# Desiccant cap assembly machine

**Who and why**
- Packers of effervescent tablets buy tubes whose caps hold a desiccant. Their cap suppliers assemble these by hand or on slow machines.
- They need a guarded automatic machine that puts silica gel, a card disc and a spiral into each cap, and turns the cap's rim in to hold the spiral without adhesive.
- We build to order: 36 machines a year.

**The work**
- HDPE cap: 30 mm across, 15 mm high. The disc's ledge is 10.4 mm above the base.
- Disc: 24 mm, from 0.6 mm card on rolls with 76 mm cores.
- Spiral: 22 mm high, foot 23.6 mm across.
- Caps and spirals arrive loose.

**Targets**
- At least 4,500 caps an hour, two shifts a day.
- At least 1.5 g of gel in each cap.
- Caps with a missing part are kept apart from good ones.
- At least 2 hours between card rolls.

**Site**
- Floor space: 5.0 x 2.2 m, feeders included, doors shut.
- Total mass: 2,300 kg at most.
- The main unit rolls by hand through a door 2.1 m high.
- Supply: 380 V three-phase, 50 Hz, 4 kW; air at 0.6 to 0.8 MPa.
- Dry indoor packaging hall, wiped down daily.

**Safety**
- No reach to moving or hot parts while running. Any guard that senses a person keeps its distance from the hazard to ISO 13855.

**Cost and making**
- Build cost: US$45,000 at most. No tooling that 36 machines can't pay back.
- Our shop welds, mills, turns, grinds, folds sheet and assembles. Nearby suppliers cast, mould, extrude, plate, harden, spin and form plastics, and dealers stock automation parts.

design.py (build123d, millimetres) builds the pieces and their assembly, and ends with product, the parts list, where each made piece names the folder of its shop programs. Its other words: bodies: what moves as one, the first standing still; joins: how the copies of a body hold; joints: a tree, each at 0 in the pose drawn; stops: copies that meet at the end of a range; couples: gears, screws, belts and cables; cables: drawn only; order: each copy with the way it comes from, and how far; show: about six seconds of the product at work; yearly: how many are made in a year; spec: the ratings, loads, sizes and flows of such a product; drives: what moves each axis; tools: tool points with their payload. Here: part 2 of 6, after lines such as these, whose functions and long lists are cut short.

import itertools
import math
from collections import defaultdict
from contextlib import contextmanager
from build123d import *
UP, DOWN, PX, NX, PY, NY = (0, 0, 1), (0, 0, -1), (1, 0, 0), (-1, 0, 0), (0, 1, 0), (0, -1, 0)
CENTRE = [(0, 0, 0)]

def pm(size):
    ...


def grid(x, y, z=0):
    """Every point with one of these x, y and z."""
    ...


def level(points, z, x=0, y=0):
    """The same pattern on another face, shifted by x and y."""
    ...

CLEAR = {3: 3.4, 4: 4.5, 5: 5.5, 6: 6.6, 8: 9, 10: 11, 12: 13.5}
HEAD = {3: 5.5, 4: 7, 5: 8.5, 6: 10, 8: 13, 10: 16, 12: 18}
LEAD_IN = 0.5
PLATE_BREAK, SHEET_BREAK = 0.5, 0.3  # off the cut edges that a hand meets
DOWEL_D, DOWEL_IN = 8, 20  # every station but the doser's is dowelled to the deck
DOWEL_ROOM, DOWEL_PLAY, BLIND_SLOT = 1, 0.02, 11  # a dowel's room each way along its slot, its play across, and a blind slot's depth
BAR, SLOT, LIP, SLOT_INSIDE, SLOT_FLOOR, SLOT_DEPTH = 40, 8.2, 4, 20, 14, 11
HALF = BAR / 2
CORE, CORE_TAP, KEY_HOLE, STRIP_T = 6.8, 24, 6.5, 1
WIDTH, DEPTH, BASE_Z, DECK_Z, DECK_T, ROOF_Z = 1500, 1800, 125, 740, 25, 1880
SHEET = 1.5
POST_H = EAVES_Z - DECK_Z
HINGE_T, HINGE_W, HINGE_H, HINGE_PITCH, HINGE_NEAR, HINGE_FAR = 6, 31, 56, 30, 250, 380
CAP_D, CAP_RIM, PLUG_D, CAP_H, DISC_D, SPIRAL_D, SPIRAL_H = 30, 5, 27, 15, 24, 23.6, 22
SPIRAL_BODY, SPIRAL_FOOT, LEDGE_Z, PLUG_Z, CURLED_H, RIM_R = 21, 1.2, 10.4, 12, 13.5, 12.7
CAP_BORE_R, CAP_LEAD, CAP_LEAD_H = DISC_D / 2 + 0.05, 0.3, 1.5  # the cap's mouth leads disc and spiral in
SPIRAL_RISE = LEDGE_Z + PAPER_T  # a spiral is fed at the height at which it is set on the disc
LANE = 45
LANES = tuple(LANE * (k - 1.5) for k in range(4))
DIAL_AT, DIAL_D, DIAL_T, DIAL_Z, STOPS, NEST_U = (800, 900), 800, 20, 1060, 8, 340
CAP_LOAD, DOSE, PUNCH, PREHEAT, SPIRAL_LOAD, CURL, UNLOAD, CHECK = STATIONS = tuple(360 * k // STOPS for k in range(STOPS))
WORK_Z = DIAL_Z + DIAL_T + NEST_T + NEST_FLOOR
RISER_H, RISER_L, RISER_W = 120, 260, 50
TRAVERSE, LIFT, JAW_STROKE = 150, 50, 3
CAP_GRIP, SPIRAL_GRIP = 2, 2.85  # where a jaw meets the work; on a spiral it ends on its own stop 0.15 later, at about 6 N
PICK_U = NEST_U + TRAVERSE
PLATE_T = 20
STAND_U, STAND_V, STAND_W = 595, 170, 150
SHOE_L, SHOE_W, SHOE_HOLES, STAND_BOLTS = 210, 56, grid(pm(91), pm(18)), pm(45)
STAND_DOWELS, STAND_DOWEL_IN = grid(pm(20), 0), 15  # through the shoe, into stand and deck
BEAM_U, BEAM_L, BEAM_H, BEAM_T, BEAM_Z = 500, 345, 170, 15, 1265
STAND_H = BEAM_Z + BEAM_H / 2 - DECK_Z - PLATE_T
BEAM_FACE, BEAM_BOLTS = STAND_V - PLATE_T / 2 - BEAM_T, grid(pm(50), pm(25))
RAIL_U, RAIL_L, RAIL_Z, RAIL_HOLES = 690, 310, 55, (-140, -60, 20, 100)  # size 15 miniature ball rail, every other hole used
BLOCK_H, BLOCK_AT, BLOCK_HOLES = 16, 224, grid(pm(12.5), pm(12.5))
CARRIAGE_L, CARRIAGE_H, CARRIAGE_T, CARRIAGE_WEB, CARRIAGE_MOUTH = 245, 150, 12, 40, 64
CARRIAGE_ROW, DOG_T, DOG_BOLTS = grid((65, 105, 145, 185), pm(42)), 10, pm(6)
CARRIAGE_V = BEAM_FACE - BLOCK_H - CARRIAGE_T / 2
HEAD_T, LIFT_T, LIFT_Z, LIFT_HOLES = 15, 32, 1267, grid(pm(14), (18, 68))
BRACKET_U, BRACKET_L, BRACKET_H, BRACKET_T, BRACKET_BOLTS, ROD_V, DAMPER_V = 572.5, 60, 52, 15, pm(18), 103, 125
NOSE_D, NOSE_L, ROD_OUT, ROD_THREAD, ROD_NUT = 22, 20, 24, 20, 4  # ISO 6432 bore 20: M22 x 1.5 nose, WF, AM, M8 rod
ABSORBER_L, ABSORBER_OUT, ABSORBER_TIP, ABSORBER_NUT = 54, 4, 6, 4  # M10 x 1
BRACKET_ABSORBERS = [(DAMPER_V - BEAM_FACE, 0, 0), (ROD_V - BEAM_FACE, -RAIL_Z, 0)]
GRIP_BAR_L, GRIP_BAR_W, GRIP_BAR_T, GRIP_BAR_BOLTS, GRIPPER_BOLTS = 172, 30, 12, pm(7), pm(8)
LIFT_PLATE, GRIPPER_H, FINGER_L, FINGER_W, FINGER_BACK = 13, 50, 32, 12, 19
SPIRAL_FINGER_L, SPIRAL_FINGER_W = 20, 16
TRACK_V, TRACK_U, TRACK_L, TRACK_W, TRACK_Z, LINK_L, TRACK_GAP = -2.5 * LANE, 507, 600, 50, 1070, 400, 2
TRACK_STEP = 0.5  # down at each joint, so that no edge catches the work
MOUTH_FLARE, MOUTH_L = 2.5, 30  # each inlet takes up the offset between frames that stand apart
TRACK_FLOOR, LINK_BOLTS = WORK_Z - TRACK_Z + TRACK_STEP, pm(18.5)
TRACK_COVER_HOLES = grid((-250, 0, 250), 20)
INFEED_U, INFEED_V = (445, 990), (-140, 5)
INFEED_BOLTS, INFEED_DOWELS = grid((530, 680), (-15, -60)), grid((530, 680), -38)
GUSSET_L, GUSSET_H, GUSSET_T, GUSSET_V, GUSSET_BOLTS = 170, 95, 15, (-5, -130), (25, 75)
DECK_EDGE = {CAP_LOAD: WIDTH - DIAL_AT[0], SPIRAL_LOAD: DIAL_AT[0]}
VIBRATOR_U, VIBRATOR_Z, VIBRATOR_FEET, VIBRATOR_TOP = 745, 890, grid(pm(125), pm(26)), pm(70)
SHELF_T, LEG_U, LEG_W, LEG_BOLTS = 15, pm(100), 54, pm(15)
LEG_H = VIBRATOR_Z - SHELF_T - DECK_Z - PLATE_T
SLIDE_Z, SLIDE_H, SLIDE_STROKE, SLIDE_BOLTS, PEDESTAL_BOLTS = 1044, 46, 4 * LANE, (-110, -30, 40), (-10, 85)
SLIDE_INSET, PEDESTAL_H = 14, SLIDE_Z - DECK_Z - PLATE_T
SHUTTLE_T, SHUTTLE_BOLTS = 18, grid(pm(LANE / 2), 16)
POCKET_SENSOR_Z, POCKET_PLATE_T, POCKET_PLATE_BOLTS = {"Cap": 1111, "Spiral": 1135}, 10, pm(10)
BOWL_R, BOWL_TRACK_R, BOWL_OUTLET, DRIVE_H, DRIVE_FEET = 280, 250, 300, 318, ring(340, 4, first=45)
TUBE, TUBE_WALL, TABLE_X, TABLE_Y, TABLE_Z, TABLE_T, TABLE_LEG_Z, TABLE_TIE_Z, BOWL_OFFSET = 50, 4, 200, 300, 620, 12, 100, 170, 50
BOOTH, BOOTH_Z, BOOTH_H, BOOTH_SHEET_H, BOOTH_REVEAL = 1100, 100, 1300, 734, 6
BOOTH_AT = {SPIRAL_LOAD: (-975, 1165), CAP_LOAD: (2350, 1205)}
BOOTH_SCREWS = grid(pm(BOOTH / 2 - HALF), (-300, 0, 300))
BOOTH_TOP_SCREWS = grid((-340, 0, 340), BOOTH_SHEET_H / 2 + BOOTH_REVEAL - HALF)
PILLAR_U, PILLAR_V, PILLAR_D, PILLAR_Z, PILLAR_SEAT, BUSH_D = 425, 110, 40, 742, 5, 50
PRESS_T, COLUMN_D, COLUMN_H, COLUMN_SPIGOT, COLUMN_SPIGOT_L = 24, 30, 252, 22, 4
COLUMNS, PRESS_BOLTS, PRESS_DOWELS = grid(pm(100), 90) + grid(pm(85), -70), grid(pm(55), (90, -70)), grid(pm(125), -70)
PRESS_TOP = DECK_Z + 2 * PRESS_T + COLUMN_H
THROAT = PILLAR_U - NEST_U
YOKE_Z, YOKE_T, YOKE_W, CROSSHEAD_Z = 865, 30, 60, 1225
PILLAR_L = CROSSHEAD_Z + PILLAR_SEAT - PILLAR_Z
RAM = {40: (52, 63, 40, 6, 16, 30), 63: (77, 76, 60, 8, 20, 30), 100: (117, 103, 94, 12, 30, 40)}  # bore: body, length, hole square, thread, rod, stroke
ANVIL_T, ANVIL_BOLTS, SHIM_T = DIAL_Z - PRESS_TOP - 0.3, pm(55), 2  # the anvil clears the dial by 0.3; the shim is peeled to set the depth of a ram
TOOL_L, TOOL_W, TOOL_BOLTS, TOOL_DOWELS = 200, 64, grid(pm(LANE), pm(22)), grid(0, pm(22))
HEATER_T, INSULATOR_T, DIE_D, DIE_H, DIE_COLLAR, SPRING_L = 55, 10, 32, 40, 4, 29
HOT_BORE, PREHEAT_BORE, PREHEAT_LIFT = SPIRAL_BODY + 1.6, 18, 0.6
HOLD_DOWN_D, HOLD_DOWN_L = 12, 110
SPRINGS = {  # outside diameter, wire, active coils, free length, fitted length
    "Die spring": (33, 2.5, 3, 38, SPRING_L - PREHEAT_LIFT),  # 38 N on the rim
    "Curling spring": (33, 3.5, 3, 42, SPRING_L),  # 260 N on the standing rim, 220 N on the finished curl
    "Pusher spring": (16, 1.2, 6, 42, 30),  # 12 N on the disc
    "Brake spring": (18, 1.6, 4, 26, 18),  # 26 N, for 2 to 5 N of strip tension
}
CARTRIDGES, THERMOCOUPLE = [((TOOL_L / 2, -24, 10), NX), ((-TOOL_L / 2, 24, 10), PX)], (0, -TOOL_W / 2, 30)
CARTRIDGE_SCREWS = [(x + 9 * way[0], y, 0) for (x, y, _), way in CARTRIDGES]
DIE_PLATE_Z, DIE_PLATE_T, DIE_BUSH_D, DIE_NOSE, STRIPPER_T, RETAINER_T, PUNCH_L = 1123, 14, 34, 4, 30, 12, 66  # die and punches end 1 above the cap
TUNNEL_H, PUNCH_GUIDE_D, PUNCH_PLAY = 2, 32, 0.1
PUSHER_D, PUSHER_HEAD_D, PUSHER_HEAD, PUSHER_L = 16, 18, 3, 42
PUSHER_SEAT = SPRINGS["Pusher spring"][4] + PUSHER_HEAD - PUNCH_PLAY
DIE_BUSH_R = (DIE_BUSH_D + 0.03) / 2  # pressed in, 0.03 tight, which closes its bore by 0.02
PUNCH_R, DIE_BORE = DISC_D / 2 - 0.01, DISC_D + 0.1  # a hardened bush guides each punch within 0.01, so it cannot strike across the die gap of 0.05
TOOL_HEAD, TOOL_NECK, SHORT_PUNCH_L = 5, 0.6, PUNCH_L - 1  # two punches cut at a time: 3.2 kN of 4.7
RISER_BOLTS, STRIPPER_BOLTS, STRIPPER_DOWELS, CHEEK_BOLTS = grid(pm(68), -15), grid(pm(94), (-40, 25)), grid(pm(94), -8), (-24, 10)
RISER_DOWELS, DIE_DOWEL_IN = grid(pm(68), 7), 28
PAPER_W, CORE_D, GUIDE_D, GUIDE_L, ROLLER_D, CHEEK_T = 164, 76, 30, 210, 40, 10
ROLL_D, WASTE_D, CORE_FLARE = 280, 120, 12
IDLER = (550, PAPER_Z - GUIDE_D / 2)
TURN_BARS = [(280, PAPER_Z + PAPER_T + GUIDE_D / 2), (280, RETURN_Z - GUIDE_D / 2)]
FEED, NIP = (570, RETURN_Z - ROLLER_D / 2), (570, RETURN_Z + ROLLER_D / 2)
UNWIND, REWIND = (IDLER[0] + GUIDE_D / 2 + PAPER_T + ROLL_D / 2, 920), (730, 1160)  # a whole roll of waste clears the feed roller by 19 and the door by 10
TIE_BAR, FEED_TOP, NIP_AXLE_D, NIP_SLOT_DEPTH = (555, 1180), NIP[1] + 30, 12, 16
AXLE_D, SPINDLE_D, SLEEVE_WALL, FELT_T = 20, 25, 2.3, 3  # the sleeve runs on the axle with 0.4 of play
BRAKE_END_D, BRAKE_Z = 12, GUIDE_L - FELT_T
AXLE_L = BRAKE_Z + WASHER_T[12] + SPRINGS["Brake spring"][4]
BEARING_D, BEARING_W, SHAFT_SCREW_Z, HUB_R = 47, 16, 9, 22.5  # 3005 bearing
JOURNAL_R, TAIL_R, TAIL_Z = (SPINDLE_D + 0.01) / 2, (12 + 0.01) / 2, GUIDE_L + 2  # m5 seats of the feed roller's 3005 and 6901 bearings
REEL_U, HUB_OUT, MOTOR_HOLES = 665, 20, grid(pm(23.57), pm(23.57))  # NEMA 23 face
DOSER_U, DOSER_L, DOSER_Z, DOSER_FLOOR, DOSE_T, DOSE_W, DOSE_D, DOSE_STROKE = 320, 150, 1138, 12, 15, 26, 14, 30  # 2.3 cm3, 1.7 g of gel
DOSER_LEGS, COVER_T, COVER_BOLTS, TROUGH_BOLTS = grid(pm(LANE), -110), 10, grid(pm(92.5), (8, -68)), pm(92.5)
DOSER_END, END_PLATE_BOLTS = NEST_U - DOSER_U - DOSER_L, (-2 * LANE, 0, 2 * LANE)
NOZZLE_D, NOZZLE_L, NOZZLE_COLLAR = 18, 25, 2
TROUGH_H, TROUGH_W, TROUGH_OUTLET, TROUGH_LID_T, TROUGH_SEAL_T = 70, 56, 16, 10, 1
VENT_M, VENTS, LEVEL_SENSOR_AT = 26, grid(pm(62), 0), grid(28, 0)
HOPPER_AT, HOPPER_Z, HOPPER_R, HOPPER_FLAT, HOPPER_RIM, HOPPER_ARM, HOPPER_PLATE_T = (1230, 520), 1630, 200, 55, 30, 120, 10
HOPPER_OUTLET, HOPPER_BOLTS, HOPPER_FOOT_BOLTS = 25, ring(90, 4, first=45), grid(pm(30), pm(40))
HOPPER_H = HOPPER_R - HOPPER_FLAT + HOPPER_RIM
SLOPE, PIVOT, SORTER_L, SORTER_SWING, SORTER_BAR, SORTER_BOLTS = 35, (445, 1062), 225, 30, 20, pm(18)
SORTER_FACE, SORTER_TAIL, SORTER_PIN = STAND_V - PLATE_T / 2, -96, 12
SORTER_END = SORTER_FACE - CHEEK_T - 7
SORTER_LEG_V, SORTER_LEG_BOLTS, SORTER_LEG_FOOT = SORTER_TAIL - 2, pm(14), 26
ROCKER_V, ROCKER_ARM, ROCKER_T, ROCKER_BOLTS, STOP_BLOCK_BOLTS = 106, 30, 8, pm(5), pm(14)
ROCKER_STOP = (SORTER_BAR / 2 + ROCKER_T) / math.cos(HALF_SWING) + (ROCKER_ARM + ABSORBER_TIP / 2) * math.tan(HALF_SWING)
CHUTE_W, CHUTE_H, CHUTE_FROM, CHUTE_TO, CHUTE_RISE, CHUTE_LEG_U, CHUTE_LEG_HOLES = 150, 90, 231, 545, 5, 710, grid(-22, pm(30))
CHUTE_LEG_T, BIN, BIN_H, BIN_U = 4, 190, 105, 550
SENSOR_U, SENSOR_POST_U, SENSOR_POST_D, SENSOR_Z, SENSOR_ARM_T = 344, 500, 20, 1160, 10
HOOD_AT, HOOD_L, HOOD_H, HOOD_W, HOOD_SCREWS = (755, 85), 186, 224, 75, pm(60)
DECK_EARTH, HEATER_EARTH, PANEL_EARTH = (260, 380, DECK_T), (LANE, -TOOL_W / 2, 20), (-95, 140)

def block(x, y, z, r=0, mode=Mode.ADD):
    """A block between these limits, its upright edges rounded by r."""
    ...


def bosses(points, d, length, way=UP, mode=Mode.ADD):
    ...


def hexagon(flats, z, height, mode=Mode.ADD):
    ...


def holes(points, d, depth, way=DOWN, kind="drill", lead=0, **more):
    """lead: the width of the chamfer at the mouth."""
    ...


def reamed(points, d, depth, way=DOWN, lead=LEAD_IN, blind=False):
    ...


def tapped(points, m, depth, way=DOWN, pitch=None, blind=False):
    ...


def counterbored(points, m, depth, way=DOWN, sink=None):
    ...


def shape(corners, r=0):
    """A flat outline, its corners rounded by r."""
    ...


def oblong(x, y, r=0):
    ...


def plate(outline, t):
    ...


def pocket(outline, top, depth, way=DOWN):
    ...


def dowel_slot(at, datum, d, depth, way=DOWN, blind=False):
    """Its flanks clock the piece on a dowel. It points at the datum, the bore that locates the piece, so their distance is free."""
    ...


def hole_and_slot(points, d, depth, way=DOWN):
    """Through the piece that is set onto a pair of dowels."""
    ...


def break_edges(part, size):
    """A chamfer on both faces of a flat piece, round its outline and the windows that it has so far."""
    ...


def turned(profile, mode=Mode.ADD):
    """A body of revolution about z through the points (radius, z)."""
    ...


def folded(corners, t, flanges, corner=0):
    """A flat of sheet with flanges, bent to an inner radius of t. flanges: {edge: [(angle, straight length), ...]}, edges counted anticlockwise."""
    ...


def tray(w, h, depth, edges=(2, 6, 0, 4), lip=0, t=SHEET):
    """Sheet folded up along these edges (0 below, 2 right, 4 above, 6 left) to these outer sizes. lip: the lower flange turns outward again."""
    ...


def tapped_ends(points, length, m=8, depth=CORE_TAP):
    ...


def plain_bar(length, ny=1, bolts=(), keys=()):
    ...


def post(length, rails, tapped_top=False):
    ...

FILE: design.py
def stand_foot():
    tapped(grid(STAND_BOLTS, 0, PLATE_T / 2), 10, 24, PY, blind=True)
    reamed(level(STAND_DOWELS, PLATE_T / 2), DOWEL_D, STAND_DOWEL_IN + 2, PY, blind=True)


def make_transfer_stand():
    foot = DECK_Z + PLATE_T
    with BuildPart() as part:
        plate(oblong(pm(STAND_W / 2), (0, STAND_H), 2), PLATE_T)
        holes(level(BEAM_BOLTS, PLATE_T, 0, BEAM_Z - foot), CLEAR[8], PLATE_T)
        holes(level(grid(-50, SORTER_BOLTS), PLATE_T, 0, PIVOT[1] - foot), CLEAR[6], PLATE_T)
        stand_foot()
    return part.part


def make_transfer_beam():
    with BuildPart() as part:
        plate(oblong((0, BEAM_L), pm(BEAM_H / 2), 4), BEAM_T)
        tapped(level(BEAM_BOLTS, BEAM_T, STAND_U - BEAM_U), 8, BEAM_T)
        tapped(grid(BRACKET_U - BEAM_U, BRACKET_BOLTS, BEAM_T), 6, BEAM_T)
        tapped(level(grid(RAIL_HOLES, pm(RAIL_Z)), BEAM_T, RAIL_U - BEAM_U), 3, BEAM_T)
        tapped(level(grid(HOOD_SCREWS, BEAM_H / 2), BEAM_T / 2, HOOD_AT[0] - BEAM_U), 5, 11, NY, blind=True)
    return part.part


def make_carriage():
    h, m = CARRIAGE_H / 2, CARRIAGE_MOUTH / 2
    with BuildPart() as part:
        plate(shape([(0, -h), (CARRIAGE_L, -h), (CARRIAGE_L, -m), (CARRIAGE_WEB, -m), (CARRIAGE_WEB, m), (CARRIAGE_L, m), (CARRIAGE_L, h), (0, h)], 6), CARRIAGE_T)
        holes([p for y in pm(RAIL_Z) for p in level(BLOCK_HOLES, CARRIAGE_T, BLOCK_AT, y)], CLEAR[3], CARRIAGE_T)
        holes(level(CARRIAGE_ROW, CARRIAGE_T), CLEAR[6], CARRIAGE_T)
        tapped(grid(0, pm(RAIL_Z), CARRIAGE_T / 2), 6, 18, PX, blind=True)
        tapped(level(grid(CARRIAGE_L, DOG_BOLTS), CARRIAGE_T / 2, 0, -RAIL_Z), 5, 12, NX, blind=True)
    return part.part


def make_stop_dog():
    """On the tail of the carriage's lower arm; it meets the shock absorber that sets the head over the nests."""
    with BuildPart() as part:
        plate(oblong((ROD_V - CARRIAGE_V - 9, CARRIAGE_T / 2), pm(12), 2), DOG_T)
        holes(grid(0, DOG_BOLTS, DOG_T), CLEAR[5], DOG_T)
    return part.part


def make_head_plate():
    edge, leg, low, top = CARRIAGE_V + 10, GRIP_BAR_L / 2 + 5, -CARRIAGE_H / 2, BEAM_H / 2
    with BuildPart() as part:
        plate(shape([(leg, low), (edge, low), (edge, top), (-35, top), (-35, 5), (leg, 5)], 6), HEAD_T)
        holes(grid(CARRIAGE_V, pm(RAIL_Z), HEAD_T), CLEAR[6], HEAD_T)
        holes([(ROD_V, 0, HEAD_T)], CLEAR[8], HEAD_T)
        holes(level(LIFT_HOLES, HEAD_T, 0, LIFT_Z - BEAM_Z), CLEAR[5], HEAD_T)
    return part.part


def make_cylinder_bracket():
    h, rod, ear = BRACKET_H / 2, ROD_V - BEAM_FACE, -RAIL_Z - 12
    with BuildPart() as part:
        with BuildSketch(mode=Mode.PRIVATE) as outline:
            Polygon((-BRACKET_L, ear), (rod + 10, ear), (rod + 10, -h), (0, -h), (0, h), (-BRACKET_L, h), align=None)
            fillet(outline.vertices().sort_by_distance((rod + 10, -h, 0))[0], 6)
        plate(outline.sketch, BRACKET_T)
        tapped([(rod, 0, BRACKET_T)], NOSE_D, BRACKET_T, pitch=1.5)
        tapped(level(BRACKET_ABSORBERS, BRACKET_T), 10, BRACKET_T, pitch=1)
        holes(grid(0, BRACKET_BOLTS, BRACKET_T / 2), CLEAR[6], BRACKET_L, NX)
    return part.part


def make_gripper_bar():
    with BuildPart() as part:
        plate(oblong(pm(GRIP_BAR_L / 2), pm(GRIP_BAR_W / 2), 3), GRIP_BAR_T)
        counterbored(grid(LANES, GRIPPER_BOLTS, GRIP_BAR_T), 4, GRIP_BAR_T)
        holes(grid(0, GRIP_BAR_BOLTS, GRIP_BAR_T), CLEAR[5], GRIP_BAR_T)
    return part.part


def make_cap_finger():
    t = FINGER_BACK + JAW_STROKE - CAP_GRIP - PLUG_D / 2
    with BuildPart() as part:
        plate(shape([(0, 0), (-t, 0), (-t, 0.5 - FINGER_L), (0.5 - t, -FINGER_L), (-2, -FINGER_L), (0, 6 - FINGER_L)]), FINGER_W)
        tapped([(0, -7, FINGER_W / 2)], 3, t, NX)
    return part.part


def make_spiral_finger():
    """Its hollow face centres the spiral and keeps the ring round. It ends above the cap."""
    centre = FINGER_BACK + JAW_STROKE - SPIRAL_GRIP
    with BuildPart() as part:
        with BuildSketch(mode=Mode.PRIVATE) as outline:
            Rectangle(11.5, SPIRAL_FINGER_W, align=(Align.MAX, Align.CENTER))
            with Locations((-centre, 0)):
                Circle(SPIRAL_BODY / 2, mode=Mode.SUBTRACT)
        plate(outline.sketch, SPIRAL_FINGER_L)
        tapped([(0, 0, SPIRAL_FINGER_L - 7)], 3, 9, NX)
    return part.part


# ---------------------------------------------------------------- infeeds

def make_infeed_base():
    """Its origin lies under the track's end, on the pick line."""
    def own(points):
        return level(points, 0, -PICK_U, -TRACK_V)
    gussets = grid([edge + b for edge in DECK_EDGE.values() for b in GUSSET_BOLTS], GUSSET_V)
    with BuildPart() as part:
        plate(Pos(-PICK_U, -TRACK_V) * oblong(INFEED_U, INFEED_V, 3), PLATE_T)
        holes(own(INFEED_BOLTS + gussets), CLEAR[8], PLATE_T, UP)
        counterbored(grid(-SLIDE_INSET, PEDESTAL_BOLTS) + level(grid(LEG_U, LEG_BOLTS), 0, VIBRATOR_U - PICK_U), 8, PLATE_T, UP)
        hole_and_slot(own(INFEED_DOWELS), DOWEL_D, PLATE_T, UP)
        tapped(grid(INFEED_U[0] - PICK_U, POCKET_PLATE_BOLTS, PLATE_T / 2), 6, 12, PX, blind=True)
    return part.part


def make_pocket_sensor_plate():
    """Its sensor looks over the shuttle at the pocket before the track: the shuttle steps on only when that is full."""
    with BuildPart() as part:
        plate(oblong(pm(20), (2, POCKET_SENSOR_Z["Spiral"] - DECK_Z + 15), 3), POCKET_PLATE_T)
        holes(grid(POCKET_PLATE_BOLTS, PLATE_T / 2, POCKET_PLATE_T), CLEAR[6], POCKET_PLATE_T)
        tapped(grid(0, [z - DECK_Z for z in POCKET_SENSOR_Z.values()], POCKET_PLATE_T), 12, POCKET_PLATE_T, pitch=1)
    return part.part


def make_gusset():
    with BuildPart() as part:
        plate(shape([(0, 0), (0, -GUSSET_H), (25, -GUSSET_H), (GUSSET_L, -20), (GUSSET_L, 0)], 2), GUSSET_T)
        tapped(grid(GUSSET_BOLTS, 0, GUSSET_T / 2), 8, 18, NY, blind=True)
    return part.part


def make_shelf_leg():
    with BuildPart() as part:
        plate(oblong((0, LEG_H), pm(LEG_W / 2), 1), PLATE_T)
        tapped(grid(0, LEG_BOLTS, PLATE_T / 2), 8, 22, PX, blind=True)
        tapped(grid(LEG_H, LEG_BOLTS, PLATE_T / 2), 8, 22, NX, blind=True)
    return part.part


def make_vibrator_shelf():
    with BuildPart() as part:
        plate(oblong(pm(150), pm(42), 3), SHELF_T)
        holes(grid(LEG_U, LEG_BOLTS, SHELF_T), CLEAR[8], SHELF_T)
        holes(level(VIBRATOR_FEET, SHELF_T), CLEAR[6], SHELF_T)
    return part.part


def make_slide_pedestal():
    with BuildPart() as part:
        plate(shape([(-25, 0), (100, 0), (100, PEDESTAL_H), (-130, PEDESTAL_H), (-130, PEDESTAL_H - 30), (-25, PEDESTAL_H - 120)], 6), PLATE_T)
        tapped(grid(PEDESTAL_BOLTS, 0, PLATE_T / 2), 8, 22, PY, blind=True)
        tapped(grid(SLIDE_BOLTS, PEDESTAL_H, PLATE_T / 2), 5, 13, NY, blind=True)
    return part.part


def track_height(item_h, rise):
    return TRACK_FLOOR + rise + item_h + 1


def groove(length, half):
    """A track's groove, open at both ends and flared at the inlet."""
    side = [(-length / 2 - 24, half), (length / 2 - MOUTH_L, half), (length / 2 + MOUTH_L, half + 2 * MOUTH_FLARE)]
    return shape([*((x, -y) for x, y in side), *side[::-1]])


def track(item_d, item_h, rise=0):
    """Its nose ends 2 short of an item that stands in the shuttle."""
    height, floor = track_height(item_h, rise), TRACK_FLOOR + rise
    with BuildPart() as part:
        plate(oblong(((item_d - CAP_D - TRACK_L) / 2, TRACK_L / 2), pm(TRACK_W / 2)), height)
        pocket(groove(TRACK_L, item_d / 2 + 0.3), height, height - floor)
        counterbored(grid(TRACK_BOLTS, 0, floor), 6, floor, sink=7 + rise)
        tapped(level(TRACK_COVER_HOLES, height), 4, 9, blind=True)
    return part.part


TRACK_BOLTS = [VIBRATOR_U - TRACK_U - TRACK_L / 2 + x for x in VIBRATOR_TOP]
LINK_U = TRACK_U + TRACK_L + TRACK_GAP + LINK_L / 2
LINK_BOLT = DIAL_AT[0] - BOOTH_AT[SPIRAL_LOAD][0] - BOOTH / 2 + HALF - LINK_U


def make_cap_track():
    return track(CAP_D, CAP_H)


def make_spiral_track():
    return track(SPIRAL_D, SPIRAL_H, SPIRAL_RISE)


def make_link_track():
    """It stands still; the bowl pushes the queue through it."""
    height = track_height(SPIRAL_H, SPIRAL_RISE)
    with BuildPart() as part:
        plate(oblong(pm(LINK_L / 2), pm(TRACK_W / 2), 1), height)
        pocket(groove(LINK_L, SPIRAL_D / 2 + 0.25), height, height - TRACK_FLOOR - SPIRAL_RISE - TRACK_STEP)
        counterbored(grid(LINK_BOLT, LINK_BOLTS, height), 5, 35, sink=SPIRAL_RISE)
        holes(grid(LINK_BOLT, LINK_BOLTS), CLEAR[5], 35, UP)
    return part.part


def make_track_cover():
    with BuildPart() as part:
        plate(oblong(pm(TRACK_L / 2 - 5), (-4, TRACK_W / 2), 2), SHEET)
        holes(level(TRACK_COVER_HOLES, SHEET), CLEAR[4], SHEET)
    return part.part


def shuttle(item_d, rise=0):
    """Four pockets open toward the track, and a blank end that holds the queue back."""
    r, t = item_d / 2 + 0.2, SHUTTLE_T + rise
    with BuildPart() as part:
        plate(oblong(pm(2.5 * LANE), (-item_d / 2 - 1, 24), 1), t)
        for v in LANES:
            with BuildSketch(mode=Mode.PRIVATE) as mouth:
                with Locations((v + LANE / 2, -12)):
                    SlotCenterToCenter(24, 2 * r, rotation=90)
            pocket(mouth.sketch, t, SLIDE_Z + SLIDE_H + SHUTTLE_T - WORK_Z)
        counterbored(level(SHUTTLE_BOLTS, t), 4, t, sink=5 + rise)
    return part.part


def make_cap_shuttle():
    return shuttle(CAP_D)


def make_spiral_shuttle():
    return shuttle(SPIRAL_D, SPIRAL_RISE)


# ---------------------------------------------------------------- feeder stands and enclosures

def square_tube(length):
    with BuildPart() as part:
        with BuildSketch(mode=Mode.PRIVATE) as section:
            RectangleRounded(TUBE, TUBE, TUBE_WALL + 1)
            RectangleRounded(TUBE - 2 * TUBE_WALL, TUBE - 2 * TUBE_WALL, 1, mode=Mode.SUBTRACT)
        plate(section.sketch, length)
        holes([(0, -TUBE / 2, length / 2)], 4, TUBE_WALL, PY)  # vent for welding
    return part.part


def make_table_leg():
    return square_tube(TABLE_Z - TABLE_LEG_Z)


def make_short_table_rail():
    return square_tube(2 * TABLE_X - TUBE)


def make_long_table_rail():
    return square_tube(2 * TABLE_Y - TUBE)


def make_table_pad():
    with BuildPart() as part:
        plate(oblong(pm(TUBE / 2 + 7), pm(TUBE / 2 + 7), 5), TABLE_T)
        tapped([(0, 0, TABLE_T)], 16, TABLE_T)
    return part.part


def make_table_top():
    with BuildPart() as part:
        plate(oblong(pm(TABLE_X + 40), pm(TABLE_Y + 40), 10), TABLE_T)
        break_edges(part, PLATE_BREAK)
        holes(level(DRIVE_FEET, TABLE_T, 0, -BOWL_OFFSET), 12, TABLE_T)
    return part.part


def make_enclosure_post():
    return post(BOOTH_H, (HALF, TRACK_Z - HALF - BOOTH_Z, BOOTH_H - HALF))


def make_enclosure_rail():
    return plain_bar(BOOTH - 2 * BAR)


def make_enclosure_sheet():
    with BuildPart() as part:
        plate(oblong(pm(BOOTH / 2 - 1), pm(BOOTH_SHEET_H / 2), 3), SHEET)
        break_edges(part, SHEET_BREAK)
        holes(level(BOOTH_SCREWS + BOOTH_TOP_SCREWS, SHEET), CLEAR[5], SHEET)
    return part.part


# ---------------------------------------------------------------- presses; x runs along the lanes, y toward the dial's axis

def press_plate(face, way):
    """Faced on both sides. The bores for the bushes and the seats of the columns are cut in one set-up, from this face."""
    x = PILLAR_V + 36
    plate(shape([(-x, -95), (x, -95), (x, 50), (118, 112), (-118, 112), (-x, 50)], 6), PRESS_T)
    reamed(grid(pm(PILLAR_V), 0, face), BUSH_D, PRESS_T, way)
    holes(level(COLUMNS, face), COLUMN_SPIGOT, COLUMN_SPIGOT_L + 1, way, "counterbore", LEAD_IN)


def make_press_base():
    with BuildPart() as part:
        press_plate(PRESS_T, DOWN)
        hole_and_slot(level(PRESS_DOWELS, PRESS_T), DOWEL_D, PRESS_T)
        holes(PRESS_BOLTS, CLEAR[10], PRESS_T, UP)
        counterbored(COLUMNS, 10, PRESS_T, UP)
    return part.part


def make_press_table():
    with BuildPart() as part:
        press_plate(0, UP)
        holes(COLUMNS, CLEAR[10], PRESS_T, UP)
        for _, _, square, m, _, _ in RAM.values():
            holes(grid(pm(square / 2), pm(square / 2)), CLEAR[m], PRESS_T, UP)
        tapped(grid(ANVIL_BOLTS, THROAT), 8, PRESS_T, UP)
        tapped(RISER_BOLTS, 10, PRESS_T, UP)
        hole_and_slot(RISER_DOWELS, DOWEL_D, PRESS_T, UP)
    return part.part


def round_bar(d, length, m, depth, tommy=False):
    """Bright bar, tapped at both ends. tommy: a cross hole by which it is tightened on its stud."""
    with BuildPart() as part:
        turned([(0, 0), (d / 2, 0), (d / 2, length), (0, length)])
        tapped_ends(CENTRE, length, m, depth)
        if tommy:
            holes([(0, d / 2, length - 45)], 6.2, d, NY)
    return part.part


def make_press_column():
    """Its spigots, with 0.03 of play, line the table's bushes up with the base's."""
    r, length = (COLUMN_SPIGOT - 0.03) / 2, COLUMN_H + 2 * COLUMN_SPIGOT_L
    end = [(0, 0), (r - LEAD_IN, 0), (r, LEAD_IN), (r, COLUMN_SPIGOT_L), (COLUMN_D / 2, COLUMN_SPIGOT_L)]
    with BuildPart() as part:
        turned([*end, *((x, length - z) for x, z in end[::-1])])
        tapped_ends(CENTRE, length, 10, 28)
    return part.part


def make_pillar():
    """Under the cut of 3.2 kN the pair lets the crosshead sway by 0.25, the bushes' play included."""
    with BuildPart() as part:
        turned([(0, 0), (PILLAR_D / 2, 0), (PILLAR_D / 2, PILLAR_L), (0, PILLAR_L)])
        tapped([(0, 0, PILLAR_L)], 12, 24, blind=True)
        reamed([(0, PILLAR_D / 2, YOKE_Z + YOKE_T / 2 - PILLAR_Z)], 8, PILLAR_D, NY)
    return part.part


def make_yoke():
    with BuildPart() as part:
        plate(oblong(pm(PILLAR_V + YOKE_W / 2), pm(YOKE_W / 2), 6), YOKE_T)
        reamed(grid(pm(PILLAR_V), 0, YOKE_T), PILLAR_D + 0.04, YOKE_T)
        holes([(0, 0, YOKE_T)], CLEAR[10], YOKE_T)
        reamed(grid(pm(PILLAR_V), YOKE_W / 2, YOKE_T / 2), 8, YOKE_W, NY)
    return part.part


def make_crosshead():
    x, back, nose = PILLAR_V + YOKE_W / 2, -YOKE_W / 2, THROAT + TOOL_W / 2
    datum, clock = level(TOOL_DOWELS, 0, 0, THROAT)
    with BuildPart() as part:
        plate(shape([(-x, back), (x, back), (x, 20), (TOOL_L / 2, 50), (TOOL_L / 2, nose), (-TOOL_L / 2, nose), (-TOOL_L / 2, 50), (-x, 20)], 10), PRESS_T)
        holes(grid(pm(PILLAR_V), 0), CLEAR[12], PRESS_T, UP)
        holes(grid(pm(PILLAR_V), 0), PILLAR_D + 0.04, PILLAR_SEAT, UP, "counterbore", LEAD_IN)
        holes(level(TOOL_BOLTS, 0, 0, THROAT), CLEAR[6], PRESS_T, UP)
        reamed([datum], 6, PRESS_T, UP)
        dowel_slot(clock, datum, 6, BLIND_SLOT, UP, blind=True)
        holes(grid(LANES, THROAT), HOLD_DOWN_D + 0.2, PRESS_T, UP)
    return part.part


def make_anvil():
    with BuildPart() as part:
        plate(oblong(pm(80), pm(20), 4), ANVIL_T)
        counterbored(grid(ANVIL_BOLTS, 0, ANVIL_T), 8, ANVIL_T)
    return part.part


def tool_plate(t):
    plate(oblong(pm(TOOL_L / 2), pm(TOOL_W / 2), 2), t)


def make_insulator():
    """Rigid press insulation board of glass mat and polyester, for 155 C."""
    with BuildPart() as part:
        tool_plate(INSULATOR_T)
        holes(level(TOOL_BOLTS + TOOL_DOWELS, INSULATOR_T), CLEAR[6], INSULATOR_T)
        holes(grid(LANES, 0, INSULATOR_T), HOLD_DOWN_D + 1, INSULATOR_T)
    return part.part


def make_heater_block():
    """The thermocouple holds it at 125 C, just under the caps' melting point."""
    with BuildPart() as part:
        tool_plate(HEATER_T)
        holes(grid(LANES, 0, HEATER_T), DIE_D + 4, SPRING_L + DIE_COLLAR, kind="counterbore")
        reamed(grid(LANES, 0, HEATER_T), DIE_D, HEATER_T)
        tapped(level(TOOL_BOLTS, HEATER_T), 6, 18, blind=True)
        reamed(level(TOOL_DOWELS, HEATER_T), 6, 12, blind=True)
        for at, way in CARTRIDGES:
            reamed([at], 10, 82, way)
        tapped(CARTRIDGE_SCREWS, 5, 6, UP)
        tapped([THERMOCOUPLE], 6, 10, PY, blind=True)
        tapped([HEATER_EARTH], 5, 11, PY, blind=True)
    return part.part


def hot_die(mouth):
    """PTFE coated. It floats in the heater block with 0.2 of play, and hangs by its collar under a spring."""
    r, collar, bore, face = DIE_D / 2 - 0.1, DIE_D / 2 + 1.5, mouth[0][0], mouth[-1][1]
    with BuildPart() as part:
        turned([*mouth, (r - 0.5, face), (r, face + 0.5), (r, DIE_H - DIE_COLLAR), (collar, DIE_H - DIE_COLLAR), (collar, DIE_H), (bore, DIE_H)])
    return part.part


CAP_IN_DIE = WORK_Z + RAM[63][5] - (CROSSHEAD_Z - INSULATOR_T - SPRING_L - DIE_H)  # a cap's underside, seen from a die at the end of its stroke


def make_preheat_die():
    """Its nose centres the cap, and lies on the mouth's lead-in and the rim's top for 0.8 s without bending them."""
    rim = CAP_IN_DIE + CAP_H - PREHEAT_LIFT
    nose = rim - CAP_LEAD_H - 1
    return hot_die([(PREHEAT_BORE / 2, nose), (CAP_BORE_R - 0.6, nose), (CAP_BORE_R, rim - CAP_LEAD_H), (CAP_BORE_R + CAP_LEAD, rim)])


def make_curling_die():
    """The standing rim lifts it by 2.4; its cone then rolls the warm rim in over the spiral's foot until the collar seats. The bore clears the spiral by 0.8."""
    rim = CAP_IN_DIE + CURLED_H + 0.1
    return hot_die([(HOT_BORE / 2, rim + 0.2), (HOT_BORE / 2 + 0.2, rim), (RIM_R - 1, rim), (RIM_R + 0.6, rim - 1.6)])


def coil_spring(name):
    d, wire, _, _, length = SPRINGS[name]
    with BuildPart() as part:
        turned([(d / 2 - wire, 0), (d / 2, 0), (d / 2, length), (d / 2 - wire, length)])
    return part.part


def make_die_spring():
    return coil_spring("Die spring")


def make_curling_spring():
    return coil_spring("Curling spring")


def make_hold_down_pin():
    """It hangs through die and spiral. Over the stroke's last 5 its weight lies on the disc, and keeps the cap down while the die leaves."""
    with BuildPart() as part:
        turned([(0, 0), (HOLD_DOWN_D / 2 - 1, 0), (HOLD_DOWN_D / 2, 1), (HOLD_DOWN_D / 2, HOLD_DOWN_L), (0, HOLD_DOWN_L)])
        tapped([(0, 0, HOLD_DOWN_L)], 8, 16, blind=True)
    return part.part


def make_die_riser():
    height = DIE_PLATE_Z - PRESS_TOP
    with BuildPart() as part:
        plate(oblong(pm(80), (0, height)), RISER_W)
        holes([(x, height, RISER_W / 2 - 6 - y) for x, y, _ in RISER_BOLTS], CLEAR[10], height, NY)
        for face, depth, way in ((0, DOWEL_IN, PY), (height, DIE_DOWEL_IN, NY)):
            reamed([(x, face, RISER_W / 2 - 6 - y) for x, y, _ in RISER_DOWELS], DOWEL_D, depth + 2, way, blind=True)
    return part.part

def make_die_plate():
    x, neck = GUIDE_L / 2, PILLAR_V - PILLAR_D / 2 - 3
    with BuildPart() as part:
        plate(shape([(-neck, -125), (neck, -125), (neck, -68), (x, -55), (x, 35), (-x, 35), (-x, -55), (-neck, -68)], 6), DIE_PLATE_T)
        holes(grid(LANES, 0, DIE_PLATE_T), DIE_BUSH_D + 4, TOOL_HEAD, kind="counterbore")
        holes(grid(LANES, 0, DIE_PLATE_T - TOOL_HEAD), DIE_BUSH_D + 1.6, 1, kind="counterbore")
        reamed(grid(LANES, 0, DIE_PLATE_T), DIE_BUSH_D, DIE_PLATE_T)
        counterbored(level(RISER_BOLTS, DIE_PLATE_T, 0, -THROAT), 10, DIE_PLATE_T, sink=10.2)
        hole_and_slot(level(RISER_DOWELS, DIE_PLATE_T, 0, -THROAT), DOWEL_D, DIE_PLATE_T)
        tapped(level(STRIPPER_BOLTS, DIE_PLATE_T), 6, DIE_PLATE_T)
        hole_and_slot(level(STRIPPER_DOWELS, DIE_PLATE_T), 6, DIE_PLATE_T)
        tapped(grid(x, CHEEK_BOLTS, DIE_PLATE_T / 2), 6, 12, NX, blind=True)
        tapped(grid(-x, CHEEK_BOLTS, DIE_PLATE_T / 2), 6, 12, PX, blind=True)
    return part.part


def make_die_bush():
    """Its nose guides the disc down to the cap's mouth."""
    r, collar, bore, neck = DIE_BUSH_R, DIE_BUSH_D / 2 + 1.8, DIE_BORE / 2, DIE_PLATE_T - TOOL_HEAD
    with BuildPart() as part:
        turned([(bore, -DIE_NOSE), (r - 0.6, -DIE_NOSE), (r, 0.6 - DIE_NOSE), (r, neck - TOOL_NECK), (r + TOOL_NECK, neck), (collar, neck), (collar, DIE_PLATE_T), (bore, DIE_PLATE_T)])
    return part.part


def make_stripper():
    with BuildPart() as part:
        plate(oblong(pm(GUIDE_L / 2 - 1), (-50, 35), 4), STRIPPER_T)
        pocket(oblong(pm(PAPER_W / 2 + 1), (-70, 55)), 0, TUNNEL_H, UP)
        reamed(grid(LANES, 0, STRIPPER_T), PUNCH_GUIDE_D, STRIPPER_T)
        counterbored(level(STRIPPER_BOLTS, STRIPPER_T), 6, STRIPPER_T)
        reamed(level(STRIPPER_DOWELS, STRIPPER_T), 6, STRIPPER_T)
    return part.part


def make_punch_retainer():
    with BuildPart() as part:
        tool_plate(RETAINER_T)
        holes(grid(LANES, 0, RETAINER_T), DISC_D + 5, TOOL_HEAD + PUNCH_PLAY, kind="counterbore")
        holes(grid(LANES, 0, RETAINER_T - TOOL_HEAD - PUNCH_PLAY), DISC_D + 2.2, 1, kind="counterbore")
        holes(grid(LANES, 0, RETAINER_T), DISC_D + 1, RETAINER_T)  # the punches float by 0.5 here, and follow their guides
        tapped(level(TOOL_BOLTS, RETAINER_T), 6, RETAINER_T)
        reamed(level(TOOL_DOWELS, RETAINER_T), 6, RETAINER_T)
    return part.part


def punch(length):
    """The head's top is z = 0. Face and flank are ground to a sharp edge."""
    with BuildPart() as part:
        turned([(PUSHER_D / 2, -length), (PUNCH_R, -length), (PUNCH_R, -TOOL_HEAD - TOOL_NECK), (PUNCH_R + TOOL_NECK, -TOOL_HEAD),
                (PUNCH_R + 2, -TOOL_HEAD), (PUNCH_R + 2, 0), (PUSHER_HEAD_D / 2, 0), (PUSHER_HEAD_D / 2, -PUSHER_SEAT), (PUSHER_D / 2, -PUSHER_SEAT)])
    return part.part


def make_long_punch():
    return punch(PUNCH_L)


def make_short_punch():
    return punch(SHORT_PUNCH_L)


def make_disc_pusher():
    """It stands 6 out of the punch, gives way for the cut, and then seats the disc on the cap's ledge. Its top is z = 0."""
    r, head = PUSHER_D / 2 - 0.15, PUSHER_HEAD_D / 2 - 0.25
    with BuildPart() as part:
        turned([(0, -PUSHER_L), (r - 0.5, -PUSHER_L), (r, 0.5 - PUSHER_L), (r, -PUSHER_HEAD), (head, -PUSHER_HEAD), (head, 0), (0, 0)])
    return part.part


def make_pusher_spring():
    return coil_spring("Pusher spring")


# ---------------------------------------------------------------- paper feed

def reel_points(points, z):
    return level(points, z, -REEL_U, -DECK_Z - PLATE_T)


def nip_slot(at, way):
    """The nip axle's end rides in it, under a spring plunger."""
    x, y, face = at
    with BuildSketch(mode=Mode.PRIVATE) as slot:
        with Locations((x, y + 1.5)):
            SlotCenterToCenter(5, NIP_AXLE_D + 0.2, rotation=90)
    pocket(slot.sketch, face, NIP_SLOT_DEPTH, way)
    tapped([(x, y + FEED_TOP - NIP[1], PLATE_T / 2)], 10, 23, NY)


def make_reel_stand():
    top = FEED_TOP - DECK_Z - PLATE_T
    with BuildPart() as part:
        plate(shape([(-75, 0), (75, 0), (100, 100), (100, 480), (-40, top), (-135, top), (-135, 330), (-75, 250)], 6), PLATE_T)
        holes(reel_points([IDLER, TIE_BAR], PLATE_T), CLEAR[6], PLATE_T)
        nip_slot(*reel_points([NIP], 0), UP)
        holes(reel_points([UNWIND], PLATE_T), CLEAR[10], PLATE_T)
        holes(reel_points([FEED, REWIND], PLATE_T), 39, PLATE_T)  # the motors centre themselves on the shafts
        holes(reel_points([FEED, REWIND], 0), BEARING_D - 0.02, BEARING_W, UP, "counterbore", LEAD_IN)  # N7
        tapped([p for x, y, z in reel_points([FEED, REWIND], PLATE_T) for p in level(MOTOR_HOLES, z, x, y)], 4, 12, blind=True)
        stand_foot()
    return part.part


def make_feed_cheek():
    top = FEED_TOP - FEED[1]
    with BuildPart() as part:
        plate(shape([(-38, -136), (0, -136), (24, -30), (24, top), (-38, top)], 6), PLATE_T)
        holes(level([IDLER, TIE_BAR], PLATE_T, -FEED[0], -FEED[1]), CLEAR[6], PLATE_T)
        holes([(0, 0, PLATE_T)], 21, PLATE_T)
        holes([(0, 0, PLATE_T)], 24 - 0.01, 8, kind="counterbore", lead=LEAD_IN)  # seat of a 6901 bearing, M7
        nip_slot((0, ROLLER_D, PLATE_T), DOWN)
    return part.part


def make_turn_cheek():
    with BuildPart() as part:
        plate(shape([(-78, 0), (40, 0), (40, 28), (-42, 28), (-42, 142), (-78, 142)], 6), CHEEK_T)
        holes(level(TURN_BARS, CHEEK_T, -NEST_U, -DIE_PLATE_Z) + grid([-y for y in CHEEK_BOLTS], DIE_PLATE_T / 2, CHEEK_T), CLEAR[6], CHEEK_T)
    return part.part


def make_guide_bar():
    return round_bar(GUIDE_D, GUIDE_L, 6, 17)


def motor_socket(radius):
    """A bore for a motor's 8 mm shaft, and a set screw onto its flat. z = 0 is the stand's face."""
    reamed([(0, 0, -BEARING_W)], 8, BEARING_W + 19, UP)
    tapped([(radius, 0, SHAFT_SCREW_Z)], 5, radius - 3, NX)


def make_feed_roller():
    r, end, journal, pin = ROLLER_D / 2, TAIL_Z, JOURNAL_R, TAIL_R  # both bearings are pressed on up to a shoulder
    with BuildPart() as part:
        turned([(0, -BEARING_W), (journal - 0.5, -BEARING_W), (journal, 0.5 - BEARING_W), (journal, 0), (15, 0), (15, 3), (r, 3),
                (r, end - 5), (7.5, end - 5), (7.5, end), (pin, end), (pin, end + 6.5), (5.5, end + 7), (0, end + 7)])
        motor_socket(r)
    return part.part


def make_unwind_axle():
    """Its thin end carries the brake spring; hub and roll come off over it."""
    with BuildPart() as part:
        turned([(0, 0), (AXLE_D / 2, 0), (AXLE_D / 2, BRAKE_Z - 2), (BRAKE_END_D / 2, BRAKE_Z - 2), (BRAKE_END_D / 2, AXLE_L), (0, AXLE_L)])
        tapped(CENTRE, 10, 20, UP, blind=True)
        tapped([(0, 0, AXLE_L)], 8, 16, blind=True)
    return part.part


def make_brake_spring():
    return coil_spring("Brake spring")


def make_unwind_sleeve():
    r, length = SPINDLE_D / 2, GUIDE_L - 2 * FELT_T
    with BuildPart() as part:
        turned([(r - SLEEVE_WALL, 0), (r, 0), (r, length), (r - SLEEVE_WALL, length)])
    return part.part


def make_rewind_shaft():
    """Bright bar, h9, bonded in its bearing with retaining compound."""
    with BuildPart() as part:
        turned([(0, -BEARING_W), (SPINDLE_D / 2 - 0.5, -BEARING_W), (SPINDLE_D / 2 - 0.02, 0.5 - BEARING_W), (SPINDLE_D / 2 - 0.02, 1), (SPINDLE_D / 2, 2),
                (SPINDLE_D / 2, GUIDE_L + 2), (SPINDLE_D / 2 - 1, GUIDE_L + 3), (0, GUIDE_L + 3)])
        motor_socket(SPINDLE_D / 2)
    return part.part


def make_reel_hub():
    """Its cone wedges into a 3 inch paper core."""
    r, bore = CORE_D / 2, SPINDLE_D / 2 + 0.15
    with BuildPart() as part:
        turned([(bore, -HUB_OUT), (HUB_R, -HUB_OUT), (HUB_R, -6), (49, -6), (49, 0), (r + 1, 0), (r - 1, 2 * CORE_FLARE), (bore, 2 * CORE_FLARE)])
        tapped([(HUB_R, 0, -13)], 5, 11, NX)
    return part.part


# ---------------------------------------------------------------- doser and hopper; x runs across the lanes, y inward from the nests

def make_doser_leg():
    return round_bar(COLUMN_D, DOSER_Z - DECK_Z, 10, 24, tommy=True)


def make_doser_body():
    height = DOSER_FLOOR + DOSE_T
    with BuildPart() as part:
        plate(oblong(pm(TOOL_L / 2), (DOSER_END, DOSER_END + DOSER_L), 2), height)
        for x in LANES:
            pocket(Pos(x, 0) * oblong(pm(DOSE_W / 2), (DOSER_END - 20, DOSER_END + DOSER_L + 20)), height, DOSE_T)
        reamed(grid(LANES, 0, DOSER_FLOOR), NOZZLE_D, DOSER_FLOOR, lead=0)
        holes(grid(LANES, 0, DOSER_FLOOR), NOZZLE_D + 2, NOZZLE_COLLAR + 0.2, kind="counterbore")
        holes(level(DOSER_LEGS, height), CLEAR[10], height)
        tapped(level(COVER_BOLTS, height), 6, 13, blind=True)
        tapped(grid(END_PLATE_BOLTS, DOSER_END, DOSER_FLOOR / 2), 6, 13, PY, blind=True)
    return part.part


def make_nozzle():
    r, collar = NOZZLE_D / 2 + 0.02, NOZZLE_D / 2 + 0.9  # pressed in, 0.04 tight, and hanging by its collar
    with BuildPart() as part:
        turned([(DOSE_D / 2, 0), (r - 0.5, 0), (r, 1), (r, NOZZLE_L - NOZZLE_COLLAR), (collar, NOZZLE_L - NOZZLE_COLLAR), (collar, NOZZLE_L), (DOSE_D / 2, NOZZLE_L)])
    return part.part


def make_dosing_bar():
    """Its pocket lies on y = 0. It runs with 0.25 of play under the cover and 0.4 between the walls; the beads are 1 to 2 across."""
    t, back = DOSE_T - 0.25, DOSER_END - NOSE_L + ROD_OUT + ROD_NUT + DOSE_STROKE
    with BuildPart() as part:
        plate(oblong(pm(DOSE_W / 2 - 0.2), (back, 18), 2), t)
        holes([(0, 0, t)], DOSE_D, t)
        tapped([(0, back, DOSE_T / 2)], 8, 18, PY, blind=True)
    return part.part


def make_doser_cover():
    with BuildPart() as part:
        plate(oblong(pm(TOOL_L / 2), (-80, 20), 2), COVER_T)
        holes(level(COVER_BOLTS, COVER_T), CLEAR[6], COVER_T)
        holes(grid(LANES, -DOSE_STROKE, COVER_T), TROUGH_OUTLET, COVER_T)
        tapped(grid(TROUGH_BOLTS, -DOSE_STROKE, COVER_T), 6, COVER_T)
    return part.part


def make_doser_end_plate():
    with BuildPart() as part:
        plate(oblong(pm(TOOL_L / 2), pm(22), 3), NOSE_L)
        tapped(grid(LANES, 0, NOSE_L), NOSE_D, NOSE_L, pitch=1.5)
        holes(grid(END_PLATE_BOLTS, -(DOSER_FLOOR + DOSE_T) / 2, NOSE_L), CLEAR[6], NOSE_L)
    return part.part


def make_trough():
    with BuildPart() as part:
        plate(oblong(pm(TOOL_L / 2), pm(TROUGH_W / 2), 4), TROUGH_H)
        pocket(oblong(pm(82), pm(18), 12), TROUGH_H, TROUGH_H - 10)
        holes(grid(LANES, 0, 10), TROUGH_OUTLET, 10)
        for z, way in ((TROUGH_H, DOWN), (0, UP)):
            holes(grid(TROUGH_BOLTS, 0, z), CLEAR[6], TROUGH_H / 2, way)
    return part.part


def make_trough_lid():
    with BuildPart() as part:
        plate(oblong(pm(TOOL_L / 2), pm(TROUGH_W / 2), 4), TROUGH_LID_T)
        holes(grid(TROUGH_BOLTS, 0, TROUGH_LID_T), CLEAR[6], TROUGH_LID_T)
        tapped([(0, 0, TROUGH_LID_T)], NOSE_D, TROUGH_LID_T, pitch=1.5)
        tapped(level(VENTS, TROUGH_LID_T), VENT_M, TROUGH_LID_T, pitch=1.5)
        tapped(level(LEVEL_SENSOR_AT, TROUGH_LID_T), 12, TROUGH_LID_T, pitch=1)
    return part.part


def make_hopper():
    slant, cone = SHEET * math.tan(math.radians(22.5)), HOPPER_R - HOPPER_FLAT
    with BuildPart() as part:
        turned([(HOPPER_OUTLET / 2, -SHEET), (HOPPER_FLAT + slant, -SHEET), (HOPPER_R + SHEET, cone - slant), (HOPPER_R + SHEET, HOPPER_H),
                (HOPPER_R, HOPPER_H), (HOPPER_R, cone), (HOPPER_FLAT, 0), (HOPPER_OUTLET / 2, 0)])
        holes(HOPPER_BOLTS, CLEAR[6], SHEET)
    return part.part


LID_R, LID_H, LID_CORNER = HOPPER_R + SHEET + 3, 15, 3


def make_hopper_lid():
    with BuildPart() as part:
        turned([(0, -SHEET), (LID_R + SHEET, -SHEET), (LID_R + SHEET, LID_H), (LID_R, LID_H), (LID_R, 0), (0, 0)])
        fillet(part.edges().filter_by(GeomType.CIRCLE).group_by(Axis.Z)[1], LID_CORNER)
        fillet(part.edges().filter_by(GeomType.CIRCLE).group_by(Axis.Z)[0], LID_CORNER + SHEET)
    return part.part


def make_hopper_bracket():
    with BuildPart() as part:
        plate(oblong((-50, HOPPER_ARM + BAR), pm(50), 10), HOPPER_PLATE_T)
        holes([(0, 0, HOPPER_PLATE_T)], 26, HOPPER_PLATE_T)
        holes(level(HOPPER_BOLTS, HOPPER_PLATE_T), CLEAR[6], HOPPER_PLATE_T)
        holes(level(grid(pm(HALF), 0), HOPPER_PLATE_T, HOPPER_ARM), CLEAR[8], HOPPER_PLATE_T)
    return part.part


def make_hopper_column():
    return plain_bar(HOPPER_Z - SHEET - HOPPER_PLATE_T - DECK_Z - PLATE_T, 2)


def make_hopper_foot():
    with BuildPart() as part:
        plate(oblong(pm(45), pm(55), 4), PLATE_T)
        holes(HOPPER_FOOT_BOLTS, CLEAR[8], PLATE_T, UP)
        counterbored(grid(pm(HALF), 0), 8, PLATE_T, UP)
    return part.part


# ---------------------------------------------------------------- chutes and sensor mounts

def make_sorting_chute():
    wide, narrow = 2 * LANE - SHEET, CHUTE_W / 2 - 5 * SHEET
    with BuildPart() as part:
        folded([(-12, -wide), (SORTER_L, -narrow), (SORTER_L, narrow), (-12, wide)], SHEET, {0: [(90, 50)], 2: [(90, 50)]}, 25)
        holes(grid(0, pm(LANE), SHEET), CLEAR[5], SHEET)
    return part.part


def make_discharge_chute():
    y, length, wall = CHUTE_W / 2 - 2 * SHEET, CHUTE_TO - CHUTE_FROM, [(90, CHUTE_H - 2 * SHEET)]
    with BuildPart() as part:
        folded([(0, -y), (length, -y), (length, y), (0, y)], SHEET, {0: wall, 2: wall}, 20)
        cut_edges = part.edges().filter_by(lambda edge: SHEET < round(edge.length, 1) < length)
        chamfer(cut_edges, SHEET_BREAK)
    return part.part


def make_chute_leg():
    t, slope = CHUTE_LEG_T, math.radians(SLOPE)
    knee = PIVOT[1] - DECK_Z + (CHUTE_RISE - 2 * t - (CHUTE_LEG_U - PIVOT[0]) * math.sin(slope)) / math.cos(slope)
    with BuildPart() as part:
        folded([(-40, -60), (0, -60), (0, 60), (-40, 60)], t, {1: [(90, knee - 2 * t), (90 - SLOPE, 30)]}, 4)
        holes(level(CHUTE_LEG_HOLES, t), CLEAR[6], t)
    return part.part


def make_sorter_bar():
    length = SORTER_END - SORTER_TAIL
    with BuildPart() as part:
        plate(oblong(pm(SORTER_BAR / 2), pm(SORTER_BAR / 2)), length)
        for z, way in ((0, UP), (length, DOWN)):
            reamed([(0, 0, z)], 10, 24, way, blind=True)
        reamed([(SORTER_BAR / 2, 0, SORTER_PIN)], 4, SORTER_BAR, NX)
        tapped(grid(SORTER_BAR / 2, 0, [SORTER_END + v for v in pm(LANE)] + [SORTER_END - ROCKER_V + v for v in ROCKER_BOLTS]), 5, SORTER_BAR, NX)
    return part.part


def make_sorter_rocker():
    with BuildPart() as part:
        plate(oblong(pm(ROCKER_ARM + 12), pm(11), 3), ROCKER_T)
        holes(grid(0, ROCKER_BOLTS, ROCKER_T), CLEAR[5], ROCKER_T)
    return part.part


def make_stop_block():
    """It holds the two shock absorbers on which the rocker ends its swings."""
    back = SORTER_FACE - CHEEK_T - ROCKER_V
    with BuildPart() as part:
        plate(oblong(pm(ROCKER_ARM + 10), (-10, back), 2), BRACKET_T)
        tapped(grid(pm(ROCKER_ARM), 0, BRACKET_T), 10, BRACKET_T, pitch=1)
        tapped(grid(STOP_BLOCK_BOLTS, back, BRACKET_T / 2), 6, 17, NY, blind=True)
    return part.part


def make_sorter_leg():
    """It carries the sorter bar's far end."""
    t, axis = CHUTE_LEG_T, PIVOT[1] - DECK_Z
    with BuildPart() as part:
        folded([(-25, 2 * t), (25, 2 * t), (25, axis + 16), (-25, axis + 16)], t, {0: [(90, 30)]}, 4)
        reamed([(0, axis, 0)], 12, t, UP)
        holes(grid(SORTER_LEG_BOLTS, t, SORTER_LEG_FOOT), CLEAR[6], t, NY)
    return part.part


def make_sorter_bracket():
    reach, midway = STAND_U - 50 - PIVOT[0], Rot(0, 0, -SLOPE - SORTER_SWING / 2)
    with BuildPart() as part:
        plate(shape([(-28, -30), (reach + 25, -30), (reach + 25, 30), (50, 30), (32, 48), (-28, 48)], 5), CHEEK_T)
        holes([tuple((midway * Pos(x, ROCKER_STOP + ABSORBER_OUT + BRACKET_T / 2, CHEEK_T)).position) for x in STOP_BLOCK_BOLTS], CLEAR[6], CHEEK_T)
        holes([(0, 0, CHEEK_T)], 16.25, CHEEK_T)
        holes(grid(0, SORTER_BOLTS, CHEEK_T), CLEAR[5], CHEEK_T)
        tapped(grid(reach, SORTER_BOLTS, CHEEK_T), 6, CHEEK_T)
    return part.part


def make_reject_bin():
    with BuildPart() as part:
        tray(BIN, BIN, BIN_H)
    return part.part


def make_sensor_post():
    return round_bar(SENSOR_POST_D, SENSOR_Z - DECK_Z, 10, 24, tommy=True)


def make_sensor_arm():
    reach = SENSOR_U - SENSOR_POST_U
    with BuildPart() as part:
        plate(oblong((reach - 12, 12), pm(12), 6), SENSOR_ARM_T)
        holes([(0, 0, SENSOR_ARM_T)], CLEAR[10], SENSOR_ARM_T)
        tapped([(reach, 0, SENSOR_ARM_T)], 12, SENSOR_ARM_T, pitch=1)
    return part.part


def make_sensor_bridge():
    reach = NEST_U - SENSOR_POST_U
    with BuildPart() as part:
        plate(shape([(14, -14), (14, 14), (reach + 12, 14), (reach + 12, 82), (reach - 12, 82), (reach - 12, -82), (reach + 12, -82), (reach + 12, -14)], 6), SENSOR_ARM_T)
        holes([(0, 0, SENSOR_ARM_T)], CLEAR[10], SENSOR_ARM_T)
        tapped(grid(reach, LANES, SENSOR_ARM_T), 12, SENSOR_ARM_T, pitch=1)
    return part.part


# ---------------------------------------------------------------- standard parts

def shank(m, length):
    return [(0, -length), (m / 2 - 0.5, -length), (m / 2, 0.5 - length)]


def cap_screw(m, length):
    r = HEAD[m] / 2
    with BuildPart() as part:
        turned([*shank(m, length), (m / 2, 0), (r, 0), (r, 0.9 * m), (r - 0.1 * m, m), (0, m)])
        hexagon({3: 2.5, 4: 3, 5: 4, 6: 5, 8: 6, 10: 8, 12: 10}[m], 0.45 * m, m, Mode.SUBTRACT)
    return part.part


def button_screw(m, length):
    r, h, key = {4: (3.8, 2.2, 2.5), 5: (4.75, 2.75, 3), 6: (5.25, 3.3, 4), 8: (7, 4.4, 5)}[m]
    with BuildPart() as part:
        turned([*shank(m, length), (m / 2, 0), (r, 0), (r, 0.15 * h), (0.85 * r, 0.5 * h), (0.45 * r, h), (0, h)])
        hexagon(key, 0.4 * h, h, Mode.SUBTRACT)
    return part.part


def countersunk_screw(m, length):
    with BuildPart() as part:
        turned([*shank(m, length), (m / 2, -0.62 * m), (1.12 * m, 0), (0, 0)])
        hexagon(4, -0.44 * m, m, Mode.SUBTRACT)
    return part.part


def set_screw(m, length):
    with BuildPart() as part:
        turned([*shank(m, length), (m / 2, 0), (0, 0)])
        hexagon(m / 2, -0.45 * m, m, Mode.SUBTRACT)
    return part.part


def revolved(*profile):
    with BuildPart() as part:
        turned(profile)
    return part.part


def sleeve(bore, d, length, z=0):
    return revolved((bore / 2, z), (d / 2, z), (d / 2, z + length), (bore / 2, z + length))


def dowel(d, length):
    return revolved((0, 0), (0.4 * d, 0), (d / 2, 0.1 * d), (d / 2, length - 0.1 * d), (0.4 * d, length), (0, length))


def make_stud():
    return revolved(*shank(10, 40), (5, -0.5), (4.5, 0), (0, 0))


def nut(m, flats, height):
    with BuildPart() as part:
        hexagon(flats, 0, height)
        holes(CENTRE, m, height, UP)
    return part.part


def slot_nut(m, places=(0,), top=-2.7):
    """It lies behind the lips; z = 0 is the bar's face and the slot runs along x."""
    with BuildPart() as part:
        block((min(places) - 9, max(places) + 9), pm(7), (0.5 - SLOT_DEPTH, -LIP))
        block((min(places) - 9, max(places) + 9), pm(4), (-LIP, top))
        holes(grid(places, 0), m, SLOT_DEPTH)
    return part.part


def slot_strip(length, nuts=()):
    """It lies flush in the slot's mouth, along x, and its legs catch behind the lips. They are cut away over a hinge's nut."""
    side = [(SLOT / 2, 0), (SLOT / 2, -LIP), (SLOT / 2 + 0.5, -LIP), (SLOT / 2 - STRIP_T, -LIP - 1.5), (SLOT / 2 - STRIP_T, -STRIP_T)]
    with BuildPart() as part:
        extrude(Plane.YZ * shape([*side, *((-y, z) for y, z in side[::-1])]), length, dir=PX)
        for x in nuts:
            block((x - 25, x + 25), pm(SLOT), (-SLOT_DEPTH, -STRIP_T), mode=Mode.SUBTRACT)
            holes(level(grid(pm(HINGE_PITCH / 2), 0), 0, x), CLEAR[5], STRIP_T)
    return part.part


def hinge_strip(opening, hinges):
    return slot_strip(POST_H, [POST_H - opening / 2 + h for h in pm(hinges)])


def make_end_cap():
    with BuildPart() as part:
        block(pm(HALF), pm(HALF), (0, 3), 2)
        bosses(CENTRE, CORE, 8, DOWN)
    return part.part
